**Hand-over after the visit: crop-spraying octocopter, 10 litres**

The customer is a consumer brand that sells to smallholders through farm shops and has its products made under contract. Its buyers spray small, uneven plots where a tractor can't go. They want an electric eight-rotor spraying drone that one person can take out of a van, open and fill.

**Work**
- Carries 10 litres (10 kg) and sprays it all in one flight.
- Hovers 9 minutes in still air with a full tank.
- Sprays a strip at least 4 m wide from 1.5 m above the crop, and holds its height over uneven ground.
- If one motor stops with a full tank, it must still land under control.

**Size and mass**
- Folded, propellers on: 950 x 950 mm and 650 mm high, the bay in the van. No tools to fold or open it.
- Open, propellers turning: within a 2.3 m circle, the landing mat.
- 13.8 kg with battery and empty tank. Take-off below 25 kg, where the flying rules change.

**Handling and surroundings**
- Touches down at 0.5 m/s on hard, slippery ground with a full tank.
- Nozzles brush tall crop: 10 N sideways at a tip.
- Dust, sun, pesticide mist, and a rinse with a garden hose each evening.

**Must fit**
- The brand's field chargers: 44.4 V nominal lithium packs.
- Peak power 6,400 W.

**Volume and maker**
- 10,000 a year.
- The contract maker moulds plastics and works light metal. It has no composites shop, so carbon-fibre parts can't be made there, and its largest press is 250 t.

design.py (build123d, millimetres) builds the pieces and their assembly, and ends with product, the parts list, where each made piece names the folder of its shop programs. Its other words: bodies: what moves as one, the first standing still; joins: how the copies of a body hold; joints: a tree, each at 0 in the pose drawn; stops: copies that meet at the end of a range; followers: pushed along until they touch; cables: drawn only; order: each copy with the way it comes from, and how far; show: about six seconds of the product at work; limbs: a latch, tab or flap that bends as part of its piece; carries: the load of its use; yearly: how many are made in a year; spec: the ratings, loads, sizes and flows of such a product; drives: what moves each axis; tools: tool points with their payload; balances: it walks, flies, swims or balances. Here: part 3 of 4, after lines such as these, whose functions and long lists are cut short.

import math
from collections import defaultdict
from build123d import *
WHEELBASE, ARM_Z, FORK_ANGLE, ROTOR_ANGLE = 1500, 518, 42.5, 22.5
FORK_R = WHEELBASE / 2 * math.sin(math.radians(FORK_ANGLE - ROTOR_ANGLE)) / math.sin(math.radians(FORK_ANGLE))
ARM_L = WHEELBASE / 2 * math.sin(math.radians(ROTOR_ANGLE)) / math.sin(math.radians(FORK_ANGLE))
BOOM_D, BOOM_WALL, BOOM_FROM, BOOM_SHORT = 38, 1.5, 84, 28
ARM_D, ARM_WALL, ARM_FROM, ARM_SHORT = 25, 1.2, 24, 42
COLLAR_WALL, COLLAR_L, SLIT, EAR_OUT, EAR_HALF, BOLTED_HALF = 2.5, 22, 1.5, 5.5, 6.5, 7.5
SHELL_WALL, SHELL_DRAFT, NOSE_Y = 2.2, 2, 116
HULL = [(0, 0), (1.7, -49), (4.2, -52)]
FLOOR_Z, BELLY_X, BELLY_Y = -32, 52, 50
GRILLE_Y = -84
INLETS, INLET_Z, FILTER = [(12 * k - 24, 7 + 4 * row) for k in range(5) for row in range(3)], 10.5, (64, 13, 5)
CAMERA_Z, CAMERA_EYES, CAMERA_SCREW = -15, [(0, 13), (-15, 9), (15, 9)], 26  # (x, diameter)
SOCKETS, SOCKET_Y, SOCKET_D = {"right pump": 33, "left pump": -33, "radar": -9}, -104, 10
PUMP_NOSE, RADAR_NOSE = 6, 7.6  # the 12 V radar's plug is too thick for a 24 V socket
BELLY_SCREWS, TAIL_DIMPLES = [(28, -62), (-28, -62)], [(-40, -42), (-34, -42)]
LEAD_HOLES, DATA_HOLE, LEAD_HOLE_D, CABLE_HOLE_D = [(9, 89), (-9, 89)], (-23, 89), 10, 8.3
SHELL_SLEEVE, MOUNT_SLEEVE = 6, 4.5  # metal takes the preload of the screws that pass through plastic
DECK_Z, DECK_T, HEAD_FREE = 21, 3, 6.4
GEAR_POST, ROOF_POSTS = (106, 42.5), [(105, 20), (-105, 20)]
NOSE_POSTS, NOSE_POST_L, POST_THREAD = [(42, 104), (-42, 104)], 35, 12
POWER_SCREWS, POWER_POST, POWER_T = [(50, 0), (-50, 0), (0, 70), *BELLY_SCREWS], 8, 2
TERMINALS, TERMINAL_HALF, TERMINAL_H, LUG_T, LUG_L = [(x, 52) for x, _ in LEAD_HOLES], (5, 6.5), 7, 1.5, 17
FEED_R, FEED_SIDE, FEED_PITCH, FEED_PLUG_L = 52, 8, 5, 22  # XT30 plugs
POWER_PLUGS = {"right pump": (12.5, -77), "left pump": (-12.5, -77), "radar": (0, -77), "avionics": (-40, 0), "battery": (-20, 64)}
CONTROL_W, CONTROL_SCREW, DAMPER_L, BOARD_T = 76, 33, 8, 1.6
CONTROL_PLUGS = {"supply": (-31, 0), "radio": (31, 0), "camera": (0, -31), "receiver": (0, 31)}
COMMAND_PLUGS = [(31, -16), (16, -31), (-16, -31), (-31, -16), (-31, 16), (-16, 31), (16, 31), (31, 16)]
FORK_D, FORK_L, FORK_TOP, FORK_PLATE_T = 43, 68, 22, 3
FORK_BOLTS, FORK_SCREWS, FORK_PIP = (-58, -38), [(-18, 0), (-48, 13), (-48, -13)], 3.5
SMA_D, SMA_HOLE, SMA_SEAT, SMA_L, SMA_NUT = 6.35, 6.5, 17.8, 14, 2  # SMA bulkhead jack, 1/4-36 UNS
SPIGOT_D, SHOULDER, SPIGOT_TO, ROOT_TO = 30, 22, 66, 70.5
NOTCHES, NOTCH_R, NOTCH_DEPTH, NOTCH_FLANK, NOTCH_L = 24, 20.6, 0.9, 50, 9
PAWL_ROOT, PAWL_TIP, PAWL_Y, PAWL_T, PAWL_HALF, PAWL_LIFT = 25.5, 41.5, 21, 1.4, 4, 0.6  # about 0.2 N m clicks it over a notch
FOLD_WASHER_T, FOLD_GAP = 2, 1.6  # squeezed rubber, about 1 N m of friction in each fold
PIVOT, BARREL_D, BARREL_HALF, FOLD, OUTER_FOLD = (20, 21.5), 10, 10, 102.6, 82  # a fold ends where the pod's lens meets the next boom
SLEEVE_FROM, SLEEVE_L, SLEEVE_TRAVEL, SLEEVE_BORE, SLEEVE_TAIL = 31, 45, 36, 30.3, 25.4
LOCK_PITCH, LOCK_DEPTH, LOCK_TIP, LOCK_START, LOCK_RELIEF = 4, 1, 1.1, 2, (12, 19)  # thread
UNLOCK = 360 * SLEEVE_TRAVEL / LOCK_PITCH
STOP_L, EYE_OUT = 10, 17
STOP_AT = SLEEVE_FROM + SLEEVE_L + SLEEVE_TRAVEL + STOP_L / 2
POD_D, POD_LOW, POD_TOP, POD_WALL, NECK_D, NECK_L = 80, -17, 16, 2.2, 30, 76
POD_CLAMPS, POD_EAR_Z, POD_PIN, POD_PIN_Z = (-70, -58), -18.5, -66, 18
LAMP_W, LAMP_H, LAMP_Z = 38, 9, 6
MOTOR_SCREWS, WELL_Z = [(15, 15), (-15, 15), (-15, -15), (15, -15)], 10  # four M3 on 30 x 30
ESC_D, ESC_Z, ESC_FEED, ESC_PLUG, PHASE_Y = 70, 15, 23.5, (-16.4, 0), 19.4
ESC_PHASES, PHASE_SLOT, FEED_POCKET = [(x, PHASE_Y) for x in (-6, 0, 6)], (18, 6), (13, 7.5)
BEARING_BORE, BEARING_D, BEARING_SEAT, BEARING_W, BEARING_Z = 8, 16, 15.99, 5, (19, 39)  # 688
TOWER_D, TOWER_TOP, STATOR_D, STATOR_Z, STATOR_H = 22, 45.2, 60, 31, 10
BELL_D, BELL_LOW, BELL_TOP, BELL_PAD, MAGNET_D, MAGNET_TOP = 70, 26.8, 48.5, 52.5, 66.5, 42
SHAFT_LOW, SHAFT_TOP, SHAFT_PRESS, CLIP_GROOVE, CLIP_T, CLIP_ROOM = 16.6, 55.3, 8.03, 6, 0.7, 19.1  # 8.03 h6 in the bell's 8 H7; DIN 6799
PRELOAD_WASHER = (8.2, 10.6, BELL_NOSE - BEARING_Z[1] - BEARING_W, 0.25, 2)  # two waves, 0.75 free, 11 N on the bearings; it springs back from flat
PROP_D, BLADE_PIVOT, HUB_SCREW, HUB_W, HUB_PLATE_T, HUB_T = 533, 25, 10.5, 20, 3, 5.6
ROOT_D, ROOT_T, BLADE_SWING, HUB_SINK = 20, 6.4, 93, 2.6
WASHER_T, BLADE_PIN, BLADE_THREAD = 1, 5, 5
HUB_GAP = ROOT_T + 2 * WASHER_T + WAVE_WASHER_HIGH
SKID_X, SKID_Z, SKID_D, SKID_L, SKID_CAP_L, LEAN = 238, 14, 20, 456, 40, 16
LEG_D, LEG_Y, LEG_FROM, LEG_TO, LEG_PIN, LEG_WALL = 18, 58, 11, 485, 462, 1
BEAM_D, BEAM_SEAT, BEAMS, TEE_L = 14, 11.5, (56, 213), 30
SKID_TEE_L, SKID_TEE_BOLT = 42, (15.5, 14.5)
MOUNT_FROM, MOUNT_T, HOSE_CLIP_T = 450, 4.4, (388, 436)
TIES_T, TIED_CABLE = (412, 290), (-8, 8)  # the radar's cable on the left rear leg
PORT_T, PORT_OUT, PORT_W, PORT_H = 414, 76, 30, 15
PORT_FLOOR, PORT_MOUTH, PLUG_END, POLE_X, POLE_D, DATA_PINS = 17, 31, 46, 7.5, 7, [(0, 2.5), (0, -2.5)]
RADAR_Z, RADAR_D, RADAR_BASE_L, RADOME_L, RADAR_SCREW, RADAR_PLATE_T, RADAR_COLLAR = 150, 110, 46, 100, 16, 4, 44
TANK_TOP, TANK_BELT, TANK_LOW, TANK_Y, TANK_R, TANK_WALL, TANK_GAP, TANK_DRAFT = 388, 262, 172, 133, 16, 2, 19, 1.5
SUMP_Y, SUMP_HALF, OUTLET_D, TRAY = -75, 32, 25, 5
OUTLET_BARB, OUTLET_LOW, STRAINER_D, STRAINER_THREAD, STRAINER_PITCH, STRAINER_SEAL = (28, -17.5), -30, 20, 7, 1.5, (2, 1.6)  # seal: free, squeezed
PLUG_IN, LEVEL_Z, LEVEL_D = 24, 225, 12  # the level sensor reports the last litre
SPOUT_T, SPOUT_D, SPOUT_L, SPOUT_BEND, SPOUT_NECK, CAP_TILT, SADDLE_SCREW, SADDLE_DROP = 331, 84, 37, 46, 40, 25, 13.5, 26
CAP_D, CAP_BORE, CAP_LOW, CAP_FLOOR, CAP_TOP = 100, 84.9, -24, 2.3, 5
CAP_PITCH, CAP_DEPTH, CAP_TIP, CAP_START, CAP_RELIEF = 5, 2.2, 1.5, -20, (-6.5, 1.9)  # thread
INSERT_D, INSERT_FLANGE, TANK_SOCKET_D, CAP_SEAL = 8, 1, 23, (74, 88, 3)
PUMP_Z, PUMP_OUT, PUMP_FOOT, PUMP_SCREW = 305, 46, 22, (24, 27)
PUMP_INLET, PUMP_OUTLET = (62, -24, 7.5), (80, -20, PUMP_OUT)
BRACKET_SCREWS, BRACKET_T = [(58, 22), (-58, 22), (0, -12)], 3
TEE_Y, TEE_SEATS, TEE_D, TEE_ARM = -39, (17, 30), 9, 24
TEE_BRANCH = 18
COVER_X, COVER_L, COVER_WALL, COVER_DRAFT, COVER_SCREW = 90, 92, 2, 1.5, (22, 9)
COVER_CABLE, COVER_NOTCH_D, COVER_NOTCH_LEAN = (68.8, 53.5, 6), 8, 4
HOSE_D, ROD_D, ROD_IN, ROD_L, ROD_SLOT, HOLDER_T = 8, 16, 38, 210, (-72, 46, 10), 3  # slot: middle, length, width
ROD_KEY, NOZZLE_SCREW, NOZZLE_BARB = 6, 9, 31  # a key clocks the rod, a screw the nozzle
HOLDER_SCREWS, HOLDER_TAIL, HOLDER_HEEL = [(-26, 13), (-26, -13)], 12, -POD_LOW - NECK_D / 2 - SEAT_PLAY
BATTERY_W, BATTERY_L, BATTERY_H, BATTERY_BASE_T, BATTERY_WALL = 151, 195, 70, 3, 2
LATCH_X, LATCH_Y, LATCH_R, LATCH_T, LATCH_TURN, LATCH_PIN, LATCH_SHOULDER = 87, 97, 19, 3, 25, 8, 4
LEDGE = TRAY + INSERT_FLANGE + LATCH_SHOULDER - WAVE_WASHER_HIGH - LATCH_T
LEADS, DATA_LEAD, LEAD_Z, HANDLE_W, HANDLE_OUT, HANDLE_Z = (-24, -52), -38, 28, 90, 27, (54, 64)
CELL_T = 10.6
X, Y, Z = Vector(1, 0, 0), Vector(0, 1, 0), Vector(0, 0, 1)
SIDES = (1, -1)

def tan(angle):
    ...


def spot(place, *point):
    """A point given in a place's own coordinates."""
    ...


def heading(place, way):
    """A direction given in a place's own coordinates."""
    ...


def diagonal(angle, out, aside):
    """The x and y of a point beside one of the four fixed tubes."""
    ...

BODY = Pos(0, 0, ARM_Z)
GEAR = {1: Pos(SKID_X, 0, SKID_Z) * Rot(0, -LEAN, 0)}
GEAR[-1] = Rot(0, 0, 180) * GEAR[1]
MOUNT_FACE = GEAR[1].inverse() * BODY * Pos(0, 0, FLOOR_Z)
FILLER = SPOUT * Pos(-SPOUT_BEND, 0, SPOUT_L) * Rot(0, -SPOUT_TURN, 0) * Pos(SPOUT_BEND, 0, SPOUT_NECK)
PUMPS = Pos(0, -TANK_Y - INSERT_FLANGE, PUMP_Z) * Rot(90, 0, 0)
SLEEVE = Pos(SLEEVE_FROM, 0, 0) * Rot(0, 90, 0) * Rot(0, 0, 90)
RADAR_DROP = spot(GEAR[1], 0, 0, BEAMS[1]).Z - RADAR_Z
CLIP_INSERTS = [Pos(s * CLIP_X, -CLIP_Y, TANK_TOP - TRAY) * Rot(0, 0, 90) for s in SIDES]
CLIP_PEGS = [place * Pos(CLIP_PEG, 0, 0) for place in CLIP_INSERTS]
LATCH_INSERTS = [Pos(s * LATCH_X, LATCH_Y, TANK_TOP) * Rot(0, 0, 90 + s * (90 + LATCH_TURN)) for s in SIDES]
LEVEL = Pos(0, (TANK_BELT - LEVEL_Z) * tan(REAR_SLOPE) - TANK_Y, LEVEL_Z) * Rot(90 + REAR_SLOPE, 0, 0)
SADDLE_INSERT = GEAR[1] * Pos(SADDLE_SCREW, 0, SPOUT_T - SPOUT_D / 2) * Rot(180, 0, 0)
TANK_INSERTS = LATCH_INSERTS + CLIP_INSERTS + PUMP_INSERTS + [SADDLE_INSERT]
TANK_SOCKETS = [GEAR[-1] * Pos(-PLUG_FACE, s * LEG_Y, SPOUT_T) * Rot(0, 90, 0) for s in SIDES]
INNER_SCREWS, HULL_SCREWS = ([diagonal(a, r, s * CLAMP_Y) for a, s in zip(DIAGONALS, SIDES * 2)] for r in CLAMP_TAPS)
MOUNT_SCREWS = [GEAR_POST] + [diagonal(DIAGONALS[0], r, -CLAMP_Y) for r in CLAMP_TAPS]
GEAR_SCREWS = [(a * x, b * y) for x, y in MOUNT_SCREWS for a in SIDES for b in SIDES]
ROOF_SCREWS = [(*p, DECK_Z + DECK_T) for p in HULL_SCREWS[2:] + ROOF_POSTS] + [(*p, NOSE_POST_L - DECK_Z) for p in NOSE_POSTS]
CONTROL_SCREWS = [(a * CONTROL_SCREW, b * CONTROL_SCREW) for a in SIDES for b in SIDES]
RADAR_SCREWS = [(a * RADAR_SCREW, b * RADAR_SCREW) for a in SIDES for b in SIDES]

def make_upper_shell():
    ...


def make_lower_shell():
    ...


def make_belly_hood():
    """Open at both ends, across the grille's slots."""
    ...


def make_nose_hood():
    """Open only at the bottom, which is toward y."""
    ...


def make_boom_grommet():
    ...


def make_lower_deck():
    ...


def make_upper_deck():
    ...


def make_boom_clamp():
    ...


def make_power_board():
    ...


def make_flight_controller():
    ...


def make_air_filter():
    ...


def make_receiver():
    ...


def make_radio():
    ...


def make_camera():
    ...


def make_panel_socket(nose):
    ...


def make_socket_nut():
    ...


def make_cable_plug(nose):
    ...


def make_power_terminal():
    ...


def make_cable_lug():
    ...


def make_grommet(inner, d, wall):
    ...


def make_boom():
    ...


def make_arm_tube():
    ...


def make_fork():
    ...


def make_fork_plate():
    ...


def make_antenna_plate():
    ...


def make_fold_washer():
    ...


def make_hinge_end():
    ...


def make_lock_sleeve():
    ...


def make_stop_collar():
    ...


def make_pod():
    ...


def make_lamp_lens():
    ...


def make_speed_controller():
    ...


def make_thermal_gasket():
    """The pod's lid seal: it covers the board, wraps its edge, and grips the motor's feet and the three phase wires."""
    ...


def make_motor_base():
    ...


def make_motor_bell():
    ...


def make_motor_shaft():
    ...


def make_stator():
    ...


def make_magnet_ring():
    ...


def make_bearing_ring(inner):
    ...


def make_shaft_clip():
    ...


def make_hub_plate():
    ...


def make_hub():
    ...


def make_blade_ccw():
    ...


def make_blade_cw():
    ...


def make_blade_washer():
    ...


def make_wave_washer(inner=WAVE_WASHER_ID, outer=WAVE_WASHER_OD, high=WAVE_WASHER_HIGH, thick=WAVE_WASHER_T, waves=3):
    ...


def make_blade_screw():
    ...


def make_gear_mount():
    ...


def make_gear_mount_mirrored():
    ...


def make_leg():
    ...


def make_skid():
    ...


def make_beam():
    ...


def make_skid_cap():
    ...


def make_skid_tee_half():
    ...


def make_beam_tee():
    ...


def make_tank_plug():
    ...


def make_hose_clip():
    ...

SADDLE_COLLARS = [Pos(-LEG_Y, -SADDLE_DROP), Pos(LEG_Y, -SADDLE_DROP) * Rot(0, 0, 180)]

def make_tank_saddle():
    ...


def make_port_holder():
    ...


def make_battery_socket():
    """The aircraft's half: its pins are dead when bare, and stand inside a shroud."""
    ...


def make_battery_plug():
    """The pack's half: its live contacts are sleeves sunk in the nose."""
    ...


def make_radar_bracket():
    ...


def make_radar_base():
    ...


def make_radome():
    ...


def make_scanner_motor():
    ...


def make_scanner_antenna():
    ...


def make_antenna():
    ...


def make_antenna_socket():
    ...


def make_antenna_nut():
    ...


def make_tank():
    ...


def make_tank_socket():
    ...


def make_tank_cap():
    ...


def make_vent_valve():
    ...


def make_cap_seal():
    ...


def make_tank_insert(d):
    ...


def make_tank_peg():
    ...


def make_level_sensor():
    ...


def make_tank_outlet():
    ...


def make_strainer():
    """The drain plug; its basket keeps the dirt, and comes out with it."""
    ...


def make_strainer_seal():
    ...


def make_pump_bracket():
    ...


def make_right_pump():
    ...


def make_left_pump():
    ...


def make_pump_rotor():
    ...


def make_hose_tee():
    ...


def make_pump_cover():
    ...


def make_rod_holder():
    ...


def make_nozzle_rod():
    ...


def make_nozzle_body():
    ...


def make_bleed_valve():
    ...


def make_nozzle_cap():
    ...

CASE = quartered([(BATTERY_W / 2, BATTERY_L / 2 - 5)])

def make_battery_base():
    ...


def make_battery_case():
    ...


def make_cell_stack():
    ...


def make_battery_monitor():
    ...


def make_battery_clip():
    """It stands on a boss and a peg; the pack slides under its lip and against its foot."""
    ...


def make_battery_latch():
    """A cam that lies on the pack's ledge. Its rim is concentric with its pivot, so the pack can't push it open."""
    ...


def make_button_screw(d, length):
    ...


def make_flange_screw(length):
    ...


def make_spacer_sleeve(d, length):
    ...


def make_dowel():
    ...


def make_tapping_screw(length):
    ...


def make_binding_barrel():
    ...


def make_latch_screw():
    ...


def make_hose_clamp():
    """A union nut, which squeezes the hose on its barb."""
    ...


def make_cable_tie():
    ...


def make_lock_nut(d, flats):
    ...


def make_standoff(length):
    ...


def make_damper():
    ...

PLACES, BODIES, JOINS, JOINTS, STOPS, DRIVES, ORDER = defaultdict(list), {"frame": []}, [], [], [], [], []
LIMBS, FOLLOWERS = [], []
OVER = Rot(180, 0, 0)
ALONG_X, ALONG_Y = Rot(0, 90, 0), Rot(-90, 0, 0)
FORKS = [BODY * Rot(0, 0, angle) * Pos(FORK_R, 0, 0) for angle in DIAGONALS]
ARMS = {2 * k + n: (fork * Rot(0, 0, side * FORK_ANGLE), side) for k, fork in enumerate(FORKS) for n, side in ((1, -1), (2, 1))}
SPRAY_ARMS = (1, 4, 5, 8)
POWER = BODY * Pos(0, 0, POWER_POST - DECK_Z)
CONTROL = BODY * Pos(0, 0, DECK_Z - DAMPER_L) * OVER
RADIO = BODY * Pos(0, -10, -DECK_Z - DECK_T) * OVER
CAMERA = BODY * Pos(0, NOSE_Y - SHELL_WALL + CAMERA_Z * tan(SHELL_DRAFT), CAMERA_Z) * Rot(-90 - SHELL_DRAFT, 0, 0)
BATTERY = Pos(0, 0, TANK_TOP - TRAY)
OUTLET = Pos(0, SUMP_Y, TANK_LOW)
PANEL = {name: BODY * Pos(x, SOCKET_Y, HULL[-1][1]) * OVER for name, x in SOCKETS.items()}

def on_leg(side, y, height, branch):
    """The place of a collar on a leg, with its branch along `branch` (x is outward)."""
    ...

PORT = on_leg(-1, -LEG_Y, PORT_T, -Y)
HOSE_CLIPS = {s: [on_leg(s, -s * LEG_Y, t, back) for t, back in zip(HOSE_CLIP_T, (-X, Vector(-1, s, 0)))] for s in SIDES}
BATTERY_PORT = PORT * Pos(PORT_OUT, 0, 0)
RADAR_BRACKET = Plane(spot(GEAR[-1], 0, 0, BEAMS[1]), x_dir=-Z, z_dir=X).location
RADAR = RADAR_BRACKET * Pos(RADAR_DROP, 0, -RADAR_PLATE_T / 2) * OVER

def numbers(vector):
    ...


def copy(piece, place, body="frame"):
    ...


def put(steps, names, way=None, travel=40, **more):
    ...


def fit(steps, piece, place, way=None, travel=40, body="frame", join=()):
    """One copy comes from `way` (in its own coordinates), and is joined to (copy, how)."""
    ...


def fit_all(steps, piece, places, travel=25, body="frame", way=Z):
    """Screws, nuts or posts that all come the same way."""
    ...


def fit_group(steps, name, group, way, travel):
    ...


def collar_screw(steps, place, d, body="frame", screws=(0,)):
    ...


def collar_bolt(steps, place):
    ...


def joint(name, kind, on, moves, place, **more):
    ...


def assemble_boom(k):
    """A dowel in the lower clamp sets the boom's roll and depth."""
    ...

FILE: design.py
def assemble_centre():
    low, high = -DECK_Z - DECK_T, DECK_Z + DECK_T
    deck = fit(ORDER, "Lower deck", BODY * Pos(0, 0, low))
    fit_all(ORDER, "Board standoff", [BODY * Pos(*p, -DECK_Z) for p in POWER_SCREWS])
    fit_all(ORDER, "Nose standoff", [BODY * Pos(*p, -DECK_Z) for p in NOSE_POSTS])
    fit_all(ORDER, "Screw M3x6", [BODY * Pos(*p, low) * OVER for p in POWER_SCREWS if p not in BELLY_SCREWS])
    fit_all(ORDER, "Screw M3x8", [BODY * Pos(*p, low) * OVER for p in NOSE_POSTS])
    steps = []
    board = fit(steps, "Power board", POWER)
    for at in TERMINALS:
        fit(steps, "Power terminal", POWER * Pos(*at, POWER_T), Z, 10, join=(board, "solder"))
    fit_group(ORDER, "power board", steps, Z, 40)
    fit_all(ORDER, "Screw M3x5", [POWER * Pos(*p, POWER_T) for p in POWER_SCREWS])
    fit(ORDER, "Radio", RADIO, Z, join=(deck, "glue"))  # foam tape
    for k, at in enumerate(INNER_SCREWS):
        fit_group(ORDER, f"boom {k + 1}", assemble_boom(k), Z, 40)
        fit_all(ORDER, "Screw M3x8", [BODY * Pos(*at, low) * OVER])
    fit_all(ORDER, "Deck standoff", [BODY * Pos(*p, -DECK_Z) for p in GEAR_SCREWS[:4] + ROOF_POSTS])
    fit_all(ORDER, "Screw M3x8", [BODY * Pos(*p, low) * OVER for p in ROOF_POSTS])
    top = []
    deck = fit(top, "Upper deck", BODY * Pos(0, 0, DECK_Z))
    fit_all(top, "Damper", [CONTROL * Pos(*p) * OVER for p in CONTROL_SCREWS], way=-Z)
    fit_all(top, "Screw M3x6", [BODY * Pos(*p, high) for p in CONTROL_SCREWS])
    fit(top, "Flight controller", CONTROL, Z)
    fit_all(top, "Screw M3x5", [CONTROL * Pos(*p, BOARD_T) for p in CONTROL_SCREWS])
    fit(top, "Satellite receiver", BODY * Pos(0, 0, high), Z, join=(deck, "glue"))  # foam tape
    fit_group(ORDER, "upper deck", top, Z, 40)
    fit_all(ORDER, "Screw M3x8", [BODY * Pos(*p, high) for p in INNER_SCREWS + GEAR_SCREWS + HULL_SCREWS[:2]])


def assemble_motor(n, pod, spun):
    """A bearing is pressed by its outer ring into each end of the tower; the bell's shaft slides through both, and is clipped."""
    arm, rotor, steps, bell_steps = f"arm {n}", f"rotor {n}", [], []
    base = fit(steps, "Motor base", pod, body=arm)
    for z, way in zip(BEARING_Z, (-Z, Z)):
        rings = [copy("Bearing outer ring", pod * Pos(0, 0, z), arm), copy("Bearing inner ring", pod * Pos(0, 0, z), rotor)]
        put(steps, rings, way)
        JOINS.append([rings[0], base, "press"])
    stator = fit(steps, "Stator", pod, Z, body=arm, join=(base, "glue"))
    bell = fit(bell_steps, "Motor bell", spun, body=rotor)
    magnets = fit(bell_steps, "Magnet ring", pod, -Z, body=rotor, join=(bell, "glue"))
    fit(bell_steps, "Motor shaft", pod, Z, 45, rotor, (bell, "press"))
    fit(steps, "Preload washer", pod * Pos(0, 0, BEARING_Z[1] + BEARING_W), Z, 10, rotor)
    fit_group(steps, f"bell {n}", bell_steps, Z, 40)
    clip = copy("Shaft clip", pod * Pos(0, 0, BEARING_Z[0] - CLIP_T), rotor)
    put(steps, [clip], path=[numbers(heading(pod, X * -7)), [0, 0, -10]])
    JOINS.append([clip, f"Motor shaft-{n}", "snap"])
    return steps, stator, magnets


def assemble_propeller(n, hub, hand):
    rotor, steps, top = f"rotor {n}", [], HUB_PLATE_T + HUB_GAP + HUB_T - HUB_SINK
    fit(steps, "Hub plate", hub, body=rotor)
    pivots = [hub * Rot(0, 0, angle) * Pos(BLADE_PIVOT, 0, 0) for angle in (0, 180)]
    for letter, pivot in zip("ab", pivots):
        name, root = f"blade {n}{letter}", pivot * Pos(0, 0, HUB_PLATE_T + WASHER_T + ROOT_T / 2)
        washer = fit(steps, "Blade washer", pivot * Pos(0, 0, HUB_PLATE_T), Z, 10, rotor)
        blade = fit(steps, f"Blade {hand}", root, Z, 20, name)
        fit(steps, "Blade washer", root * Pos(0, 0, ROOT_T / 2), Z, 10, rotor)
        fit(steps, "Wave washer", root * Pos(0, 0, ROOT_T / 2 + WASHER_T), Z, 10, rotor)
        joint(name, "hinge", rotor, name, root, range=[-BLADE_SWING, BLADE_SWING], holds_by=[washer, blade])
        STOPS.extend({"joint": name, "at": s * BLADE_SWING, "between": [blade, f"Hub-{n}"]} for s in SIDES)
    fit(steps, "Hub", hub * Pos(0, 0, HUB_PLATE_T), Z, 20, rotor)
    fit_all(steps, "Blade screw", [pivot * OVER for pivot in pivots], 20, rotor)
    fit_group(ORDER, f"propeller {n}", steps, Z, 25)
    fit_all(ORDER, "Screw M3x20", [hub * Pos(s * HUB_SCREW, 0, top) for s in SIDES], 25, rotor)


def unlocked(n, turned_by=0):
    """An arm ready to fold: its sleeve screwed back, and both blades laid along it."""
    return {f"lock {n}": UNLOCK, f"rotor {n}": turned_by + 90 * (n in SPRAY_ARMS), f"blade {n}a": 90, f"blade {n}b": -90}


def assemble_arm(n):
    place, side = ARMS[n]
    arm, hinge, pod = f"arm {n}", place * Rot(90 - 90 * side, 0, 0), place * Pos(ARM_L, 0, 0)
    root = fit(ORDER, "Hinge end", hinge, X, 55, arm)
    pin = place * Pos(PIVOT[0], side * PIVOT[1], 0)
    fit_all(ORDER, "Binding barrel", [pin * Pos(0, 0, FORK_TOP + FORK_PLATE_T)], 55)
    fit_all(ORDER, "Screw M3x8", [pin * OVER * Pos(0, 0, FORK_TOP + FORK_PLATE_T)], 10)
    sleeve = copy("Lock sleeve", hinge * SLEEVE, f"sleeve {n}")
    put(ORDER, [sleeve], heading(place, X), SLEEVE_L, lead=LOCK_PITCH, at=numbers(place.position))
    arm_tube = fit(ORDER, "Arm tube", place * ALONG_X, Z, 60, arm, (root, "glue"))
    stop = place * Plane((STOP_AT, 0, 0), x_dir=Z, z_dir=Y * -side).location
    fit(ORDER, "Stop collar", stop, Y * -side, 280, arm, (arm_tube, "clamp"))
    collar_screw(ORDER, stop, ARM_D, arm)
    joint(f"fold {n}", "hinge", "frame", arm, hinge * Pos(*PIVOT), range=[0, FOLD], after=unlocked(n), holds_by=[f"Fold washer-{2 * n}", root])
    LIMBS.append({"name": f"pawl {n}", "of": root, "box": [[PAWL_ROOT + 1, NOTCH_R - 0.9, -PAWL_HALF - 1], [PAWL_TIP + 1, PAWL_Y + 3, PAWL_HALF + 1]],
                  "at": numbers(spot(hinge, PAWL_ROOT + 1, PAWL_Y + PAWL_T / 2, 0)), "axis": numbers(heading(hinge, Z)), "range": [0, 4.2]})
    FOLLOWERS.append({"joint": f"pawl {n}", "between": [f"pawl {n}", sleeve], "toward": -1})
    joint(f"lock {n}", "screw", arm, f"sleeve {n}", hinge * SLEEVE, pitch=LOCK_PITCH, range=[0, UNLOCK], comes_out=True)
    STOPS.append({"joint": f"fold {n}", "at": FOLD, "between": [f"Lamp lens-{n}", f"Boom-{((n - 1) // 2 + side) % 4 + 1}"]})

    cup = fit(ORDER, "Pod", pod, X, 40, arm, (arm_tube, "clamp"))
    fit_all(ORDER, "Tapping screw 13", [pod * Pos(x, EAR_HALF, POD_EAR_Z) * ALONG_Y for x in POD_CLAMPS], 20, arm)
    fit_all(ORDER, "Tapping screw 9.5", [pod * Pos(POD_PIN, 0, POD_PIN_Z)], 15, arm)
    fit(ORDER, "Lamp lens", pod * Plane((0, 0, LAMP_Z), x_dir=Y, z_dir=X).location, Z, 15, arm, (cup, "glue"))
    spun = pod * Rot(0, 0, 90 * (n not in SPRAY_ARMS))
    steps, stator, magnets = assemble_motor(n, pod, spun)
    # Motor, gasket and controller are one module: its phase wires are soldered on the bench, and the arm's leads plug into it
    fit(steps, "Thermal gasket", pod * Pos(0, 0, ESC_Z), -Z, 15, arm)
    fit(steps, "Speed controller", pod * Pos(0, 0, ESC_Z) * OVER, Z, 15, arm)
    fit_group(ORDER, f"motor {n}", steps, Z, 25)
    fit_all(ORDER, "Flange screw M3x10", [pod * Pos(*p, WELL_Z) * OVER for p in MOTOR_SCREWS], 45, arm)
    joint(f"rotor {n}", "hinge", arm, f"rotor {n}", pod * Pos(0, 0, STATOR_Z))
    DRIVES.append({"joint": f"rotor {n}", "by": [stator, magnets], "rated": 0.9, "peak": 1.2, "speed": 30000, "brake": False})
    assemble_propeller(n, spun * Pos(0, 0, BELL_PAD), "CCW" if side > 0 else "CW")


def assemble_fork(k):
    place, top, aerial, steps = FORKS[k], FORK_TOP + FORK_PLATE_T, k % 2 == 0, []
    under = place * OVER * Pos(*FORK_SCREWS[0])
    fit(steps, "Fork", place, join=(f"Boom-{k + 1}", "glue"))
    if aerial:
        put(steps, [copy("Antenna socket", under * Pos(0, 0, SMA_SEAT))], path=[[0, 0, 20], numbers(heading(place, X * -60))])
    fit_group(ORDER, f"fork {k + 1}", steps, heading(place, X), 50)
    plates = [fit(ORDER, "Fork plate", place * Pos(0, 0, FORK_TOP), Z, 20),
              fit(ORDER, "Antenna plate" if aerial else "Fork plate", place * OVER * Pos(0, 0, FORK_TOP), Z, 20)]
    for side in (-1, 1):
        pin = place * Pos(*diagonal(side * FORK_ANGLE, PIVOT[0], side * PIVOT[1]))
        for plate, z in zip(plates, (BARREL_HALF + FOLD_GAP - FOLD_WASHER_T, -BARREL_HALF - FOLD_GAP)):
            fit(ORDER, "Fold washer", pin * Pos(0, 0, z), Y * side, 20, join=(plate, "glue"))
    fit_all(ORDER, "Tapping screw 13", [place * Pos(*p, top + FORK_PIP) for p in FORK_SCREWS], 15)
    fit_all(ORDER, "Binding barrel", [place * Pos(x, 0, top) for x in FORK_BOLTS], 55)
    fit_all(ORDER, "Screw M3x8", [place * OVER * Pos(x, 0, top) for x in FORK_BOLTS], 10)
    if aerial:
        fit(ORDER, "Antenna nut", under * Pos(0, 0, top), Z, 10)
        fit(ORDER, "Antenna", under * Pos(0, 0, top + SMA_NUT), Z, 15)


def assemble_shells():
    hull, roof = [], []
    shell = fit(hull, "Lower shell", BODY)
    fit(hull, "Camera", CAMERA, -Z, 20)
    fit_all(hull, "Screw M3x8", [CAMERA * Pos(s * CAMERA_SCREW, 0, SHELL_WALL) for s in SIDES])
    for name, place in PANEL.items():
        socket, nut = ("Radar socket", "Radar socket nut") if name == "radar" else ("Panel socket", "Socket nut")
        fit(hull, socket, place, Z, 12)
        fit(hull, nut, place, -Z, 10)
    for p in LEAD_HOLES:
        fit(hull, "Lead grommet", BODY * Pos(*p, FLOOR_Z), -Z, 10)
    fit(hull, "Data grommet", BODY * Pos(*DATA_HOLE, FLOOR_Z), -Z, 10)
    fit(hull, "Belly hood", BODY * Pos(0, GRILLE_Y, HULL[-1][1]) * OVER, Z, 20, join=(shell, "glue"))
    for s in SIDES:
        fit(hull, "Air filter", BODY * Pos(0, GRILLE_Y + s * FILTER[1] / 2, HULL[-1][1] + SHELL_WALL), Z, 55, join=(shell, "glue"))
    for p in HULL_SCREWS + GEAR_SCREWS:
        fit(hull, "Shell sleeve", BODY * Pos(*p, FLOOR_Z), Z, 35, join=(shell, "press"))
    fit_group(ORDER, "lower shell", hull, -Z, 60)
    fit_all(ORDER, "Flange screw M3x20", [BODY * Pos(*p, FLOOR_Z) * OVER for p in HULL_SCREWS])
    fit_all(ORDER, "Screw M3x8", [BODY * Pos(*p, -DECK_Z - DECK_T - 2) * OVER for p in BELLY_SCREWS], 40)
    # The shell's leads come up past the deck's edges; they are plugged in and screwed down from above
    lugs = [POWER * Pos(*at, POWER_T + TERMINAL_H) for at in TERMINALS]
    put(ORDER, [copy("Cable lug", place) for place in lugs], path=[[0, 0, 8], [0, 70, 0]])
    fit_all(ORDER, "Screw M4x8", [place * Pos(0, 0, LUG_T) for place in lugs], 40)
    shell = fit(roof, "Upper shell", BODY)
    inlet = BODY * Pos(0, NOSE_Y - SHELL_WALL - INLET_Z * tan(SHELL_DRAFT), INLET_Z) * Rot(90 + SHELL_DRAFT, 0, 0)
    fit(roof, "Air filter", inlet, Z, 20, join=(shell, "glue"))
    face = BODY * Pos(0, NOSE_Y - INLET_Z * tan(SHELL_DRAFT), INLET_Z) * Rot(SHELL_DRAFT - 90, 0, 0)
    fit(roof, "Nose hood", face, Z, 20, join=(shell, "glue"))
    fit_group(ORDER, "upper shell", roof, Z, 50)
    fit_all(ORDER, "Screw M3x12", [BODY * Pos(x, y, z + 2) for x, y, z in ROOF_SCREWS])


def assemble_radar(steps, beam):
    fit(steps, "Radar bracket", RADAR_BRACKET, Y, 75, join=(beam, "clamp"))
    collar_screw(steps, RADAR_BRACKET, BEAM_D, screws=(-12, 12))
    base = fit(steps, "Radar base", RADAR, Z)
    inside = RADAR * Pos(0, 0, 2.5)
    unit = [copy("Scanner motor", inside), copy("Scanner antenna", inside, "radar antenna")]
    put(steps, unit, heading(RADAR, Z), 70)
    JOINS.append([unit[0], base, "glue"])  # bedded in sealant, which closes the holes under it
    fit_all(steps, "Screw M3x12", [RADAR * OVER * Pos(*p, RADAR_PLATE_T) for p in RADAR_SCREWS])
    fit(steps, "Radome", RADAR * Pos(0, 0, RADAR_BASE_L), Z, 100, join=(base, "glue"))
    joint("radar scan", "hinge", "frame", "radar antenna", inside * Pos(0, 0, 26))
    DRIVES.append({"joint": "radar scan", "by": unit, "rated": 0.03, "peak": 0.06, "speed": 5400, "brake": False})


def assemble_gear(side):
    gear, steps, legs = GEAR[side], [], []
    skid = fit(steps, "Skid", gear * ALONG_Y)
    for s in SIDES:
        halves = [gear * Plane((0, s * LEG_Y, 0), x_dir=Z, z_dir=X * t).location for t in SIDES]
        fit(steps, "Skid tee half", halves[0], Z, 20, join=(skid, "glue"))
        legs.append(fit(steps, "Leg", gear * Pos(0, s * LEG_Y, 0), Z))
        fit(steps, "Skid tee half", halves[1], Z, 20, join=(skid, "glue"))
        for piece, half in zip(("Screw M3x16", "Nut M3"), halves):
            fit_all(steps, piece, [half * Pos(SKID_TEE_BOLT[0], t * SKID_TEE_BOLT[1], 5.5) for t in SIDES])
        fit(steps, "Skid cap", gear * Rot(-90 * s, 0, 0) * Pos(0, 0, SKID_L / 2), Z, 45, join=(skid, "press"))
    for height in BEAMS:
        rung = []
        beam = fit(rung, "Beam", gear * Pos(0, 0, height) * ALONG_Y)
        if side < 0 and height == BEAMS[1]:
            assemble_radar(rung, beam)
        tees = [on_leg(side, s * LEG_Y, height, Y * -s) * Rot(90 + 90 * s, 0, 0) for s in SIDES]
        for place, leg in zip(tees, legs):
            JOINS.append([fit(rung, "Beam tee", place, -X, 25, join=(beam, "glue")), leg, "clamp"])
        fit_group(steps, beam.lower(), rung, heading(gear, Z), 560 - height)
        for place in tees:
            collar_screw(steps, place, LEG_D)
    if side > 0:
        place = on_leg(side, 0, SPOUT_T, Y)
        JOINS.append([fit(steps, "Tank saddle", place, Y, 220, join=(legs[0], "clamp")), legs[1], "clamp"])
        for ring in SADDLE_COLLARS:
            collar_bolt(steps, place * ring)
    else:
        for s, leg in zip(SIDES, legs):
            place = on_leg(side, s * LEG_Y, SPOUT_T, -X)
            fit(steps, "Tank plug", place, Y, 170, join=(leg, "clamp"))
            collar_bolt(steps, place)
        holder = fit(steps, "Port holder", PORT, Y, 85, join=(legs[1], "clamp"))
        collar_bolt(steps, PORT)
        fit(steps, "Battery socket", BATTERY_PORT, Z, 30, join=(holder, "glue"))
    for place in HOSE_CLIPS[side]:
        fit(steps, "Hose clip", place, Y, 110, join=(legs[side > 0], "clamp"))
        collar_screw(steps, place, LEG_D)
    fit_group(ORDER, f"gear {side}", steps, heading(gear, -Z), 220)
    for s in SIDES:
        for piece, out in (("Screw M3x30", s), ("Nut M3", -s)):
            fit_all(ORDER, piece, [gear * Pos(0, s * LEG_Y, LEG_PIN) * Rot(-90 * out, 0, 0) * Pos(0, 0, 11.75)], 32)


def assemble_gear_mounts():
    for gear in GEAR.values():
        for s, piece in zip(SIDES, ("Gear mount", "Gear mount mirrored")):
            steps, seats = [], [gear * MOUNT_FACE * Pos(x, s * y, -MOUNT_T) for x, y in MOUNT_SCREWS]
            mount = fit(steps, piece, gear * Pos(0, s * LEG_Y, 0))
            for place in seats:
                fit(steps, "Mount sleeve", place, Z, 10, join=(mount, "press"))
            fit_group(ORDER, mount.lower(), steps, heading(gear, -Z), 40)
            for screw, place in zip(("Screw M3x25", "Flange screw M3x25", "Screw M3x25"), seats):  # the inner one is in tension on the ground
                fit(ORDER, screw, place * OVER, Z, 26)


def assemble_tank():
    steps, lid = [], []
    tank = fit(steps, "Tank", Pos())
    for place in TANK_INSERTS:
        fit(steps, "Tank insert M3" if place is SADDLE_INSERT else "Tank insert M4", place, Z, 15, join=(tank, "weld"))
    for piece, places in (("Tank socket", TANK_SOCKETS), ("Tank peg", CLIP_PEGS), ("Level sensor", [LEVEL])):
        for place in places:
            fit(steps, piece, place, Z, 30, join=(tank, "weld"))
    fit(steps, "Tank outlet", OUTLET, -Z, 25, join=(tank, "weld"))
    fit(steps, "Strainer seal", OUTLET * Pos(0, 0, OUTLET_LOW - STRAINER_SEAL[0]), -Z, 10)
    fit(steps, "Strainer", OUTLET, -Z, 35)
    bracket = fit(steps, "Pump bracket", PUMPS, Z, 20)
    fit_all(steps, "Screw M4x8", [PUMPS * Pos(*p, BRACKET_T) for p in BRACKET_SCREWS], 70)
    for z in TEE_SEATS:
        fit(steps, "Hose tee", PUMPS * Pos(0, TEE_Y, z), Z, 30, join=(bracket, "snap"))
    for side, name in zip(SIDES, ("right pump", "left pump")):
        shaft = PUMPS * Pos(0, 0, PUMP_OUT) * Rot(0, 90 * side, 0)
        unit = [copy(name.capitalize(), PUMPS), copy(name.capitalize() + " rotor", shaft, name)]
        put(steps, unit, -Y, 60)
        fit_all(steps, "Tapping screw 13", [PUMPS * Pos(side * PUMP_SCREW[0], s * PUMP_SCREW[1], PUMP_FOOT + 4) for s in SIDES], 50)
        joint(name, "hinge", "frame", name, shaft * Pos(0, 0, 40))
        DRIVES.append({"joint": name, "by": unit, "rated": 0.08, "peak": 0.15, "speed": 18000, "brake": False})
    for s, z in zip(SIDES, TEE_SEATS):
        fit(steps, "Hose clamp", OUTLET * Plane((OUTLET_BARB[0] * s, 0, OUTLET_BARB[1]), z_dir=X * s).location, Z, 14)
        barbs = [((s * x, y, out), -Y) for x, y, out in (PUMP_INLET, PUMP_OUTLET, (0, TEE_Y - TEE_BRANCH, z))]
        for tip, way in barbs + [((t * TEE_ARM, TEE_Y, z), X * t) for t in SIDES]:
            fit(steps, "Hose clamp", PUMPS * Plane(tip, z_dir=way).location, Z, 14)
    cover = fit(lid, "Pump cover", PUMPS)
    for s in SIDES:
        fit(lid, "Cable grommet", PUMPS * Pos(s * COVER_CABLE[0], *COVER_CABLE[1:]) * Rot(0, -90 * s, 0), X * -s, 12, join=(cover, "press"))
    fit_group(steps, "pump cover", lid, -Y, 100)
    for s in SIDES:
        fit_all(steps, "Tapping screw 9.5", [PUMPS * Pos(s * (COVER_X - 0.4), *COVER_SCREW) * Rot(0, 90 * s, 0)], 15)
    fit_all(steps, "Battery clip", CLIP_INSERTS, 12)
    fit_all(steps, "Screw M4x8", [place * Pos(0, 0, INSERT_FLANGE + 2.5) for place in CLIP_INSERTS], 16)
    ORDER.append({"group": "tank", "steps": steps})
    put(ORDER, ["@tank"], path=[numbers(heading(GEAR[-1], X * (-PLUG_IN - 6))), [0, -400, 0]])


def assemble_battery():
    """The pack slides in from the nose, under the rear clips; half a turn of each latch shuts it in."""
    pack, lid = [], []
    base = fit(pack, "Battery base", BATTERY, body="battery")
    for s in SIDES:
        cells = fit(pack, "Cell stack", BATTERY * Pos(35 * s, -3, BATTERY_WALL), Z, 70, "battery", (base, "glue"))
    fit(pack, "Battery monitor", BATTERY * Pos(0, 80, 0), Z, 65, "battery", (cells, "glue"))
    case = fit(lid, "Battery case", BATTERY, body="battery", join=(base, "weld"))
    for piece, ways in (("Lead grommet", LEADS), ("Data grommet", [DATA_LEAD])):
        fit_all(lid, piece, [BATTERY * Pos(x, CASE[0][1] - 0.35, LEAD_Z) * Rot(90, 0, 0) for x in ways], 10, "battery", -Z)
    fit_group(pack, case.lower(), lid, Z, 70)
    fit_group(ORDER, "battery", pack, Y, 260)
    latches = {f"{hand} latch": -180 * s for hand, s in zip(("right", "left"), SIDES)}
    for name, insert in zip(latches, LATCH_INSERTS):
        place = insert * Pos(0, 0, LEDGE - TRAY)
        latch = copy("Battery latch", place, name)
        put(ORDER, [latch], path=[[0, 0, 35], [0, 80, 0]])
        spring = fit(ORDER, "Wave washer", place * Pos(0, 0, LATCH_T), Z, 20)
        fit(ORDER, "Latch screw", insert * Pos(0, 0, INSERT_FLANGE), Z, 25)
        joint(name, "hinge", "frame", name, place, holds_by=[spring, latch])
    joint("battery", "slide", "frame", "battery", BATTERY * ALONG_Y, range=[0, BATTERY_L / 2 + TANK_Y], comes_out=True, after=latches, holds_by=[latch, case])
    STOPS.append({"joint": "battery", "at": 0, "between": [base, "Battery clip-1"]})
    fit(ORDER, "Battery plug", BATTERY_PORT, Z, 16, join=("Battery socket-1", "press"))  # its sprung contacts grip, and a hand pulls it out


def assemble_cap():
    steps = []
    fit(steps, "Tank cap", FILLER, body="cap")
    fit(steps, "Vent valve", FILLER, -Z, 30, "cap")
    fit(steps, "Cap seal", FILLER * Pos(0, 0, CAP_FLOOR - CAP_SEAL[2]), -Z, 30, "cap")
    ORDER.append({"group": "cap", "steps": steps})
    put(ORDER, ["@cap"], heading(FILLER, Z), 30, lead=CAP_PITCH, at=numbers(FILLER.position))
    joint("cap", "screw", "frame", "cap", FILLER, pitch=CAP_PITCH, range=[0, 1800], comes_out=True)


def assemble_plugs():
    for place, piece, socket in zip(PANEL.values(), ("Cable plug", "Cable plug", "Radar plug"), ("Panel socket-1", "Panel socket-2", "Radar socket-1")):
        fit(ORDER, piece, place, Z, 10, join=(socket, "press"))  # a push-pull latch
    for height in TIES_T:
        tie = copy("Cable tie", GEAR[-1] * Plane((0, LEG_Y, height), x_dir=(*TIED_CABLE, 0), z_dir=Z).location)
        put(ORDER, [tie], in_place="tied")
        JOINS.append([tie, "Leg-1", "tie"])


def assemble_nozzle(n):
    arm, pod = f"arm {n}", ARMS[n][0] * Pos(ARM_L, 0, POD_LOW)
    holder = fit(ORDER, "Rod holder", pod * Pos(-ROD_IN, 0, 0), -Z, 15, arm)
    fit_all(ORDER, "Tapping screw 9.5", [pod * Pos(*p, -HOLDER_T) * OVER for p in HOLDER_SCREWS], 30, arm)
    rod = fit(ORDER, "Nozzle rod", pod * Pos(-ROD_IN, 0, -HOLDER_T), -Z, 30, arm, (holder, "glue"))
    end = pod * Pos(-ROD_IN, 0, -HOLDER_T - ROD_L)
    steps = []  # the hose is drawn out of the rod, takes its nut and nozzle, and slides back in
    fit(steps, "Nozzle body", end, body=arm)
    fit(steps, "Hose clamp", end * Pos(0, 0, NOZZLE_BARB), Z, 14, arm)
    fit(steps, "Bleed valve", end, X, 15, arm)
    fit(steps, "Nozzle cap", end, -Z, 15, arm)
    fit_group(ORDER, f"nozzle {n}", steps, -Z, 35)
    fit(ORDER, "Screw M3x5", end * Pos(-ROD_D / 2, 0, NOZZLE_SCREW) * Rot(0, -90, 0), Z, 10, arm)


assemble_centre()
for fork_number in range(len(FORKS)):
    assemble_fork(fork_number)
for arm_number in ARMS:
    assemble_arm(arm_number)
assemble_shells()
assemble_gear_mounts()
assemble_gear(-1)
assemble_tank()
assemble_gear(1)
fit_all(ORDER, "Screw M3x12", [SADDLE_INSERT * Pos(0, 0, INSERT_FLANGE + 4.6)], 15)
assemble_plugs()
assemble_cap()
for arm_number in SPRAY_ARMS:
    assemble_nozzle(arm_number)
assemble_battery()


# Cables and hoses

CABLES = []
RED, DARK, GREY, WHITE = "red rubber", "black rubber", "grey rubber", "white plastic"
LEAD_D, FEED_D, SIGNAL_D, SHEATHED_D, PIGTAIL_D, COAX_D, CORE_D = 6.5, 3.2, 2, 4.5, 3, 1.4, 1.2
PLUG_H, LANE, RIBBON, SLACK_WAVE, CELL_TABS = 3.5, 6, 3.8, (32, 9), (-60, -28, 28, 60)
FEED_PLUG_H = 14.5


def via(place, point, way=None, body="frame"):
    """A station of a cable in a place's own coordinates; without a way it follows its neighbours."""
    return body, spot(place, *point), way and heading(place, way)


def cable(d, finish, *stations):
    through = [[body, numbers(at), numbers((way or stations[k + 1][1] - stations[k - 1][1]).normalized())] for k, (body, at, way) in enumerate(stations)]
    CABLES.append({"d": d, "finish": finish, "through": through})


def harness(across, *stations, pairs=1, signals=2):
    """Thin cores side by side: pairs of 5 V and ground, and signals."""
    cores = (RED, DARK) * pairs + (GREY,) * signals
    for k, finish in enumerate(cores):
        cable(CORE_D, finish, *[(body, at + across * (1.25 * (k - (len(cores) - 1) / 2)), way) for body, at, way in stations])


def control_plug(at):
    return via(CONTROL, (*at, BOARD_T + PLUG_H), Z)


def wire_arm(n):
    """Supply and command run through boom, fork and arm as a ribbon; its waves in the boom are the slack for the fold."""
    (place, side), arm, fork = ARMS[n], f"arm {n}", FORKS[(n - 1) // 2]
    centre, pod, (step, rise) = fork * Pos(-FORK_R, 0, 0), place * Pos(ARM_L, 0, 0), SLACK_WAVE

    def run(z):
        waves = [via(centre, (BOOM_FROM + 26 + step * k, side * LANE, z - rise * (-1) ** k), X) for k in range(7)]
        return [*waves, via(fork, (-45, side * LANE, z), X), via(fork, (-8, side * 4, z), X),
                via(place, (SHOULDER - 2, 0, z), X), via(place, (ROOT_TO, 0, z), X, arm)]

    board, floor = ESC_Z - BOARD_T, POD_LOW + POD_WALL + FEED_D / 2 + 0.4
    for finish, pole in zip((RED, DARK), SIDES):
        y = -pole * FEED_PITCH / 2
        plug = [via(centre, (FEED_R + out, side * FEED_SIDE + y, POWER_POST + POWER_T - DECK_Z + 2.6), X) for out in (0, FEED_PLUG_L)]
        cable(FEED_D, finish, *plug, *run(-pole * RIBBON),
              via(pod, (-ARM_SHORT - 4, y, -6), X, arm), via(pod, (ESC_FEED - 12, y, floor), X, arm), via(pod, (ESC_FEED, y, board - FEED_PLUG_H), Z, arm),
              via(pod, (ESC_FEED, y, board - PLUG_H), Z, arm))
    cable(SIGNAL_D, GREY, control_plug(COMMAND_PLUGS[n - 1]), via(centre, (44, side * 10, 1), X), via(centre, (BOOM_FROM, side * LANE, 0), X), *run(0),
          via(pod, (-ARM_SHORT - 4, 0, -2), X, arm), via(pod, (ESC_PLUG[0] - 7, 0, -2), X, arm), via(pod, (*ESC_PLUG, board - PLUG_H), Z, arm))
    for x, y in ESC_PHASES:
        cable(FEED_D, DARK, via(pod, (x, -y, ESC_Z), Z, arm), via(pod, (x, -y, STATOR_Z - 2.5), Z, arm))

def wire_battery():
    """Power leads and a tap from each joint between cells go to the monitor; power and a CAN pair go on through the plug to the power board."""
    def pack(point, way):
        return via(BATTERY, point, way, "battery")

    for finish, x in zip((RED, DARK) * 2, CELL_TABS):
        s = math.copysign(1, -x)
        cable(LEAD_D, finish, pack((x, 80, 60), (s, 1, 0)), pack((x + 22 * s, 84, 52), (s, 0, -1)))
    for s in SIDES:
        for z in (BATTERY_WALL + CELL_T * (k + 0.5) for k in range(5)):
            cable(CORE_D, GREY, pack((62.5 * s, 80, z), Y), pack((58 * s, 84.5, z), X * -s))
    lines = zip((RED, DARK, GREY), (LEAD_D, LEAD_D, PIGTAIL_D), (*LEADS, DATA_LEAD), (1, -1, 0), LEAD_HOLES + [DATA_HOLE], TERMINALS + [None])
    for finish, d, x, s, (u, v), terminal in lines:
        cable(d, finish, pack((x, 85, LEAD_Z), Y), pack((x, BATTERY_L / 2, LEAD_Z), Y), via(BATTERY_PORT, (POLE_X * s, 0, PLUG_END), -Z))
        if terminal:
            ends = [via(POWER, (u, terminal[1] + LUG_L, POWER_T + TERMINAL_H + 3.5), -Y)]
        else:
            ends = [via(POWER, (u + 1, v - 12, POWER_T + 3), -Y), via(POWER, (*POWER_PLUGS["battery"], POWER_T + 2.2), -Y)]
        cable(d, finish, via(BATTERY_PORT, (POLE_X * s, PORT_H / 2 + 1.5, 15), Y), via(BODY, (-72, 122 + POLE_X * s, -59), (3, -1, 0.4)),
              via(BODY, (u - 16, v + 16, -57), (1, -0.9, 0)), via(BODY, (u, v, FLOOR_Z - 2), Z), via(BODY, (u, v, -DECK_Z), Z), *ends)


def wire_body():
    for name, place in PANEL.items():
        x, y = POWER_PLUGS[name]
        cable(PIGTAIL_D, GREY, via(place, (0, 0, -9), -Z), via(POWER, (x, -98, -8), Z), *[via(POWER, (x, y + deep, POWER_T + 3), Y) for deep in (0, 7)])
    for s, place in zip(SIDES, PANEL.values()):
        cable(SHEATHED_D, DARK, via(place, (0, 0, 18), Z), via(PUMPS, (62 * s, 122, -18), (s, -0.3, 0.4)), via(PUMPS, (94 * s, 80, 5), -Y),
              via(PUMPS, (COVER_CABLE[0] * s, *COVER_CABLE[1:]), X * -s), via(PUMPS, (48 * s, 52, 26), Z), via(PUMPS, (58 * s, 13, PUMP_OUT + 28), -Y))
    cable(PIGTAIL_D, DARK, via(LEVEL, (0, 0, 7), Z), via(PUMPS, (0, -82, 44), (0, 0.3, 1)), via(PUMPS, (30, -46, 68)), via(PUMPS, (58, -13, PUMP_OUT + 28), Y))
    tied = [via(GEAR[-1], (TIED_CABLE[0], LEG_Y + TIED_CABLE[1], height), -Z) for height in TIES_T]
    cable(SHEATHED_D, DARK, via(PANEL["radar"], (0, 0, 18), Z), via(BODY, (-34, SOCKET_Y + 3, -96), -X), via(BODY, (-86, -92, -78), (-1, 1, 0)), tied[0],
          via(GEAR[-1], (-12, 69, 385), -Z), via(GEAR[-1], (-10, 73, SPOUT_T), -Z), tied[1], via(GEAR[-1], (-16, 52, 245)),
          via(RADAR_BRACKET, (RADAR_DROP - 20, 0, 24), X), via(RADAR, (0, 0, -7.5), Z))
    harness(Y, control_plug(CONTROL_PLUGS["supply"]), via(POWER, (*POWER_PLUGS["avionics"], POWER_T + PLUG_H), -Z), pairs=2, signals=4)
    cable(COAX_D, DARK, via(CAMERA, (20, 6, -13), -Z), via(BODY, (20, 85, -27), -Y), via(BODY, (20, 22, -27), -Y))  # video, straight to the radio
    harness(Y, control_plug(CONTROL_PLUGS["radio"]), via(BODY, (44, -6, -1), (1, -0.3, 0)), via(BODY, (66, -16, -14), -Z),
            via(BODY, (54, -16, -26.4), -X), via(BODY, (24, -16, -28), -X))
    harness(X, control_plug(CONTROL_PLUGS["camera"]), via(BODY, (0, 40, 0.6), Y), via(BODY, (0, 70, -2)), via(CAMERA, (0, 0, -13), Z))
    harness(X, control_plug(CONTROL_PLUGS["receiver"]), via(BODY, (0, -40, 0), -Y), via(BODY, (0, -49, 12), Z),
            via(BODY, (0, -35, 27.5), Y), via(BODY, (0, -20, 25.2), Y), signals=4)
    for s, fork in zip(SIDES, FORKS[::2]):
        cable(COAX_D, DARK, via(BODY, (24 * s, 8 * s, -28), X * s), via(BODY, (54 * s, 8 * s, -26.4), X * s), via(BODY, (65 * s, 14 * s, -14), (0, 0.5 * s, 1)),
              via(BODY, (52 * s, 42 * s, 9), Y * s), via(fork, (BOOM_FROM - FORK_R, 0, 10), X), via(fork, (-100, 0, -12), X),
              via(fork, (FORK_BOLTS[0], 4, -12), X), via(fork, (FORK_BOLTS[1], 3.4, -12), X), via(fork, (FORK_SCREWS[0][0] - 9, 0, 5 - SMA_SEAT), X))


def lay_hoses():
    """The right pump feeds the rear nozzles through black hose, the left pump the front ones through white."""
    for s, finish, z in zip(SIDES, (DARK, WHITE), TEE_SEATS):
        (x, y, out), (u, v, w), (reach, low) = PUMP_INLET, PUMP_OUTLET, OUTLET_BARB
        cable(HOSE_D, DARK, via(OUTLET, ((reach - 8) * s, 0, low), X * s), via(OUTLET, (reach * s, 0, low), X * s), via(OUTLET, (62 * s, -36, 4)),
              via(PUMPS, (x * s, -75, out), Y), via(PUMPS, (x * s, y + 8, out), Y))
        cable(HOSE_D, finish, via(PUMPS, (u * s, v + 8, w), -Y), via(PUMPS, (70 * s, -54, 42), (-0.6 * s, -1, -0.2)), via(PUMPS, (28 * s, -85, z + 3), X * -s),
              via(PUMPS, (0, TEE_Y - TEE_BRANCH, z), Y), via(PUMPS, (0, TEE_Y - TEE_BRANCH + 8, z), Y))
    for n in SPRAY_ARMS:
        (place, side), arm, rod = ARMS[n], f"arm {n}", ARM_L - ROD_IN
        s, front = int(math.copysign(1, place.position.X)), place.position.Y > 0
        z, slot = TEE_SEATS[front], POD_LOW - HOLDER_T + ROD_SLOT[0]
        loop = via(PUMPS, (160 * s, 30, 16), (0, 1, -0.4)) if front else via(PUMPS, (170 * s, 15, -38), (0, 1, -0.9))
        under_body = via(BODY, (134 * s, -20, -32), (0.2 * s, 1, 0)) if front else via(BODY, (180 * s, -105, -33), (s, -1, 0.1))
        cable(HOSE_D, WHITE if front else DARK, via(PUMPS, ((TEE_ARM - 8) * s, TEE_Y, z), X * s), via(PUMPS, (COVER_X * s, TEE_Y, z), X * s), loop,
              via(HOSE_CLIPS[s][front], (-LEG_D / 2 - EYE_OUT, 0, 0), Y), under_body, via(place, (10, 58 * side, -32), (1, -0.9 * side, 0)),
              via(place, (STOP_AT, 0, -ARM_D / 2 - EYE_OUT), X, arm), via(place, (rod - 115, 0, -36), (1, 0, -0.12), arm),
              via(place, (rod - ROD_D / 2, 0, slot), (1, 0, -1.7), arm), via(place, (rod, 0, slot - 32), -Z, arm),
              via(place, (rod, 0, POD_LOW - HOLDER_T - ROD_L + NOZZLE_BARB - 8), -Z, arm))


for arm_number in ARMS:
    wire_arm(arm_number)
wire_battery()
wire_body()
lay_hoses()


def copies(piece, part):
    return [place * part for place in PLACES[piece]]


if __name__ == "__main__":
    assembly = Compound(children=[
        *copies("Upper shell", make_upper_shell()),  # Upper shell
        *copies("Lower shell", make_lower_shell()),  # Lower shell
        *copies("Belly hood", make_belly_hood()),  # Belly hood
        *copies("Nose hood", make_nose_hood()),  # Nose hood
        *copies("Lower deck", make_lower_deck()),  # Lower deck
        *copies("Upper deck", make_upper_deck()),  # Upper deck
        *copies("Boom", make_boom()),  # Boom
        *copies("Arm tube", make_arm_tube()),  # Arm tube
        *copies("Leg", make_leg()),  # Leg
        *copies("Skid", make_skid()),  # Skid
        *copies("Beam", make_beam()),  # Beam
        *copies("Nozzle rod", make_nozzle_rod()),  # Nozzle rod
        *copies("Fork", make_fork()),  # Fork
        *copies("Fork plate", make_fork_plate()),  # Fork plate
        *copies("Antenna plate", make_antenna_plate()),  # Antenna plate
        *copies("Hinge end", make_hinge_end()),  # Hinge end
        *copies("Lock sleeve", make_lock_sleeve()),  # Lock sleeve
        *copies("Stop collar", make_stop_collar()),  # Stop collar
        *copies("Pod", make_pod()),  # Pod
        *copies("Gear mount", make_gear_mount()),  # Gear mount
        *copies("Gear mount mirrored", make_gear_mount_mirrored()),  # Gear mount mirrored
        *copies("Skid tee half", make_skid_tee_half()),  # Skid tee half
        *copies("Beam tee", make_beam_tee()),  # Beam tee
        *copies("Tank plug", make_tank_plug()),  # Tank plug
        *copies("Hose clip", make_hose_clip()),  # Hose clip
        *copies("Tank saddle", make_tank_saddle()),  # Tank saddle
        *copies("Port holder", make_port_holder()),  # Port holder
        *copies("Radar bracket", make_radar_bracket()),  # Radar bracket
        *copies("Pump bracket", make_pump_bracket()),  # Pump bracket
        *copies("Rod holder", make_rod_holder()),  # Rod holder
        *copies("Battery clip", make_battery_clip()),  # Battery clip
        *copies("Battery latch", make_battery_latch()),  # Battery latch
        *copies("Blade CCW", make_blade_ccw()),  # Blade CCW
        *copies("Blade CW", make_blade_cw()),  # Blade CW
        *copies("Boom grommet", make_boom_grommet()),  # Boom grommet
        *copies("Skid cap", make_skid_cap()),  # Skid cap
        *copies("Cap seal", make_cap_seal()),  # Cap seal
        *copies("Boom clamp", make_boom_clamp()),  # Boom clamp
        *copies("Hub plate", make_hub_plate()),  # Hub plate
        *copies("Motor base", make_motor_base()),  # Motor base
        *copies("Motor bell", make_motor_bell()),  # Motor bell
        *copies("Hub", make_hub()),  # Hub
        *copies("Motor shaft", make_motor_shaft()),  # Motor shaft
        *copies("Power board", make_power_board()),  # Power board
        *copies("Flight controller", make_flight_controller()),  # Flight controller
        *copies("Speed controller", make_speed_controller()),  # Speed controller
        *copies("Air filter", make_air_filter()),  # Air filter
        *copies("Thermal gasket", make_thermal_gasket()),  # Thermal gasket
        *copies("Lamp lens", make_lamp_lens()),  # Lamp lens
        *copies("Radome", make_radome()),  # Radome
        *copies("Radar base", make_radar_base()),  # Radar base
        *copies("Pump cover", make_pump_cover()),  # Pump cover
        *copies("Battery base", make_battery_base()),  # Battery base
        *copies("Battery case", make_battery_case()),  # Battery case
        *copies("Tank", make_tank()),  # Tank
        *copies("Tank socket", make_tank_socket()),  # Tank socket
        *copies("Tank cap", make_tank_cap()),  # Tank cap
        *copies("Screw M3x5", make_button_screw(3, 5)),  # Screw M3x5
        *copies("Screw M3x6", make_button_screw(3, 6)),  # Screw M3x6
        *copies("Screw M3x8", make_button_screw(3, 8)),  # Screw M3x8
        *copies("Screw M3x12", make_button_screw(3, 12)),  # Screw M3x12
        *copies("Screw M3x16", make_button_screw(3, 16)),  # Screw M3x16
        *copies("Screw M3x20", make_button_screw(3, 20)),  # Screw M3x20
        *copies("Screw M3x25", make_button_screw(3, 25)),  # Screw M3x25
        *copies("Screw M3x30", make_button_screw(3, 30)),  # Screw M3x30
        *copies("Screw M4x8", make_button_screw(4, 8)),  # Screw M4x8
        *copies("Flange screw M3x10", make_flange_screw(10)),  # Flange screw M3x10
        *copies("Flange screw M3x20", make_flange_screw(20)),  # Flange screw M3x20
        *copies("Flange screw M3x25", make_flange_screw(25)),  # Flange screw M3x25
        *copies("Shell sleeve", make_spacer_sleeve(SHELL_SLEEVE, -DECK_Z - DECK_T - FLOOR_Z)),  # Shell sleeve
        *copies("Mount sleeve", make_spacer_sleeve(MOUNT_SLEEVE, MOUNT_T)),  # Mount sleeve
        *copies("Boom dowel", make_dowel()),  # Boom dowel
        *copies("Fold washer", make_fold_washer()),  # Fold washer
        *copies("Binding barrel", make_binding_barrel()),  # Binding barrel
        *copies("Tapping screw 9.5", make_tapping_screw(9.5)),  # Tapping screw 9.5
        *copies("Tapping screw 13", make_tapping_screw(13)),  # Tapping screw 13
        *copies("Nut M3", make_lock_nut(3, 5.5)),  # Nut M3
        *copies("Bearing inner ring", make_bearing_ring(inner=True)),  # Bearing inner ring
        *copies("Bearing outer ring", make_bearing_ring(inner=False)),  # Bearing outer ring
        *copies("Tank insert M3", make_tank_insert(3)),  # Tank insert M3
        *copies("Tank insert M4", make_tank_insert(4)),  # Tank insert M4
        *copies("Right pump", make_right_pump()),  # Right pump
        *copies("Left pump", make_left_pump()),  # Left pump
        *copies("Right pump rotor", make_pump_rotor()),  # Right pump rotor
        *copies("Left pump rotor", make_pump_rotor()),  # Left pump rotor
        *copies("Shaft clip", make_shaft_clip()),  # Shaft clip
        *copies("Board standoff", make_standoff(POWER_POST)),  # Board standoff
        *copies("Nose standoff", make_standoff(NOSE_POST_L)),  # Nose standoff
        *copies("Deck standoff", make_standoff(2 * DECK_Z)),  # Deck standoff
        *copies("Damper", make_damper()),  # Damper
        *copies("Stator", make_stator()),  # Stator
        *copies("Magnet ring", make_magnet_ring()),  # Magnet ring
        *copies("Blade washer", make_blade_washer()),  # Blade washer
        *copies("Wave washer", make_wave_washer()),  # Wave washer
        *copies("Preload washer", make_wave_washer(*PRELOAD_WASHER)),  # Preload washer
        *copies("Blade screw", make_blade_screw()),  # Blade screw
        *copies("Radio", make_radio()),  # Radio
        *copies("Satellite receiver", make_receiver()),  # Satellite receiver
        *copies("Camera", make_camera()),  # Camera
        *copies("Antenna", make_antenna()),  # Antenna
        *copies("Antenna socket", make_antenna_socket()),  # Antenna socket
        *copies("Antenna nut", make_antenna_nut()),  # Antenna nut
        *copies("Panel socket", make_panel_socket(PUMP_NOSE)),  # Panel socket
        *copies("Socket nut", make_socket_nut()),  # Socket nut
        *copies("Cable plug", make_cable_plug(PUMP_NOSE)),  # Cable plug
        *copies("Radar socket", make_panel_socket(RADAR_NOSE)),  # Radar socket
        *copies("Radar socket nut", make_socket_nut()),  # Radar socket nut
        *copies("Radar plug", make_cable_plug(RADAR_NOSE)),  # Radar plug
        *copies("Power terminal", make_power_terminal()),  # Power terminal
        *copies("Cable lug", make_cable_lug()),  # Cable lug
        *copies("Lead grommet", make_grommet(6.3, LEAD_HOLE_D, SHELL_WALL)),  # Lead grommet
        *copies("Cable grommet", make_grommet(4.3, CABLE_HOLE_D, COVER_WALL)),  # Cable grommet
        *copies("Data grommet", make_grommet(2.8, CABLE_HOLE_D, SHELL_WALL)),  # Data grommet
        *copies("Hose clamp", make_hose_clamp()),  # Hose clamp
        *copies("Cable tie", make_cable_tie()),  # Cable tie
        *copies("Latch screw", make_latch_screw()),  # Latch screw
        *copies("Vent valve", make_vent_valve()),  # Vent valve
        *copies("Battery socket", make_battery_socket()),  # Battery socket
        *copies("Battery plug", make_battery_plug()),  # Battery plug
        *copies("Cell stack", make_cell_stack()),  # Cell stack
        *copies("Battery monitor", make_battery_monitor()),  # Battery monitor
        *copies("Scanner motor", make_scanner_motor()),  # Scanner motor
        *copies("Scanner antenna", make_scanner_antenna()),  # Scanner antenna
        *copies("Tank outlet", make_tank_outlet()),  # Tank outlet
        *copies("Strainer", make_strainer()),  # Strainer
        *copies("Strainer seal", make_strainer_seal()),  # Strainer seal
        *copies("Tank peg", make_tank_peg()),  # Tank peg
        *copies("Level sensor", make_level_sensor()),  # Level sensor
        *copies("Hose tee", make_hose_tee()),  # Hose tee
        *copies("Nozzle body", make_nozzle_body()),  # Nozzle body
        *copies("Bleed valve", make_bleed_valve()),  # Bleed valve
        *copies("Nozzle cap", make_nozzle_cap()),  # Nozzle cap
    ])

# Where a tube is bonded, its anodised face is abraded and primed, and the glue is two-part epoxy.
FRAME_ALLOY = "aluminium 6061-T6"
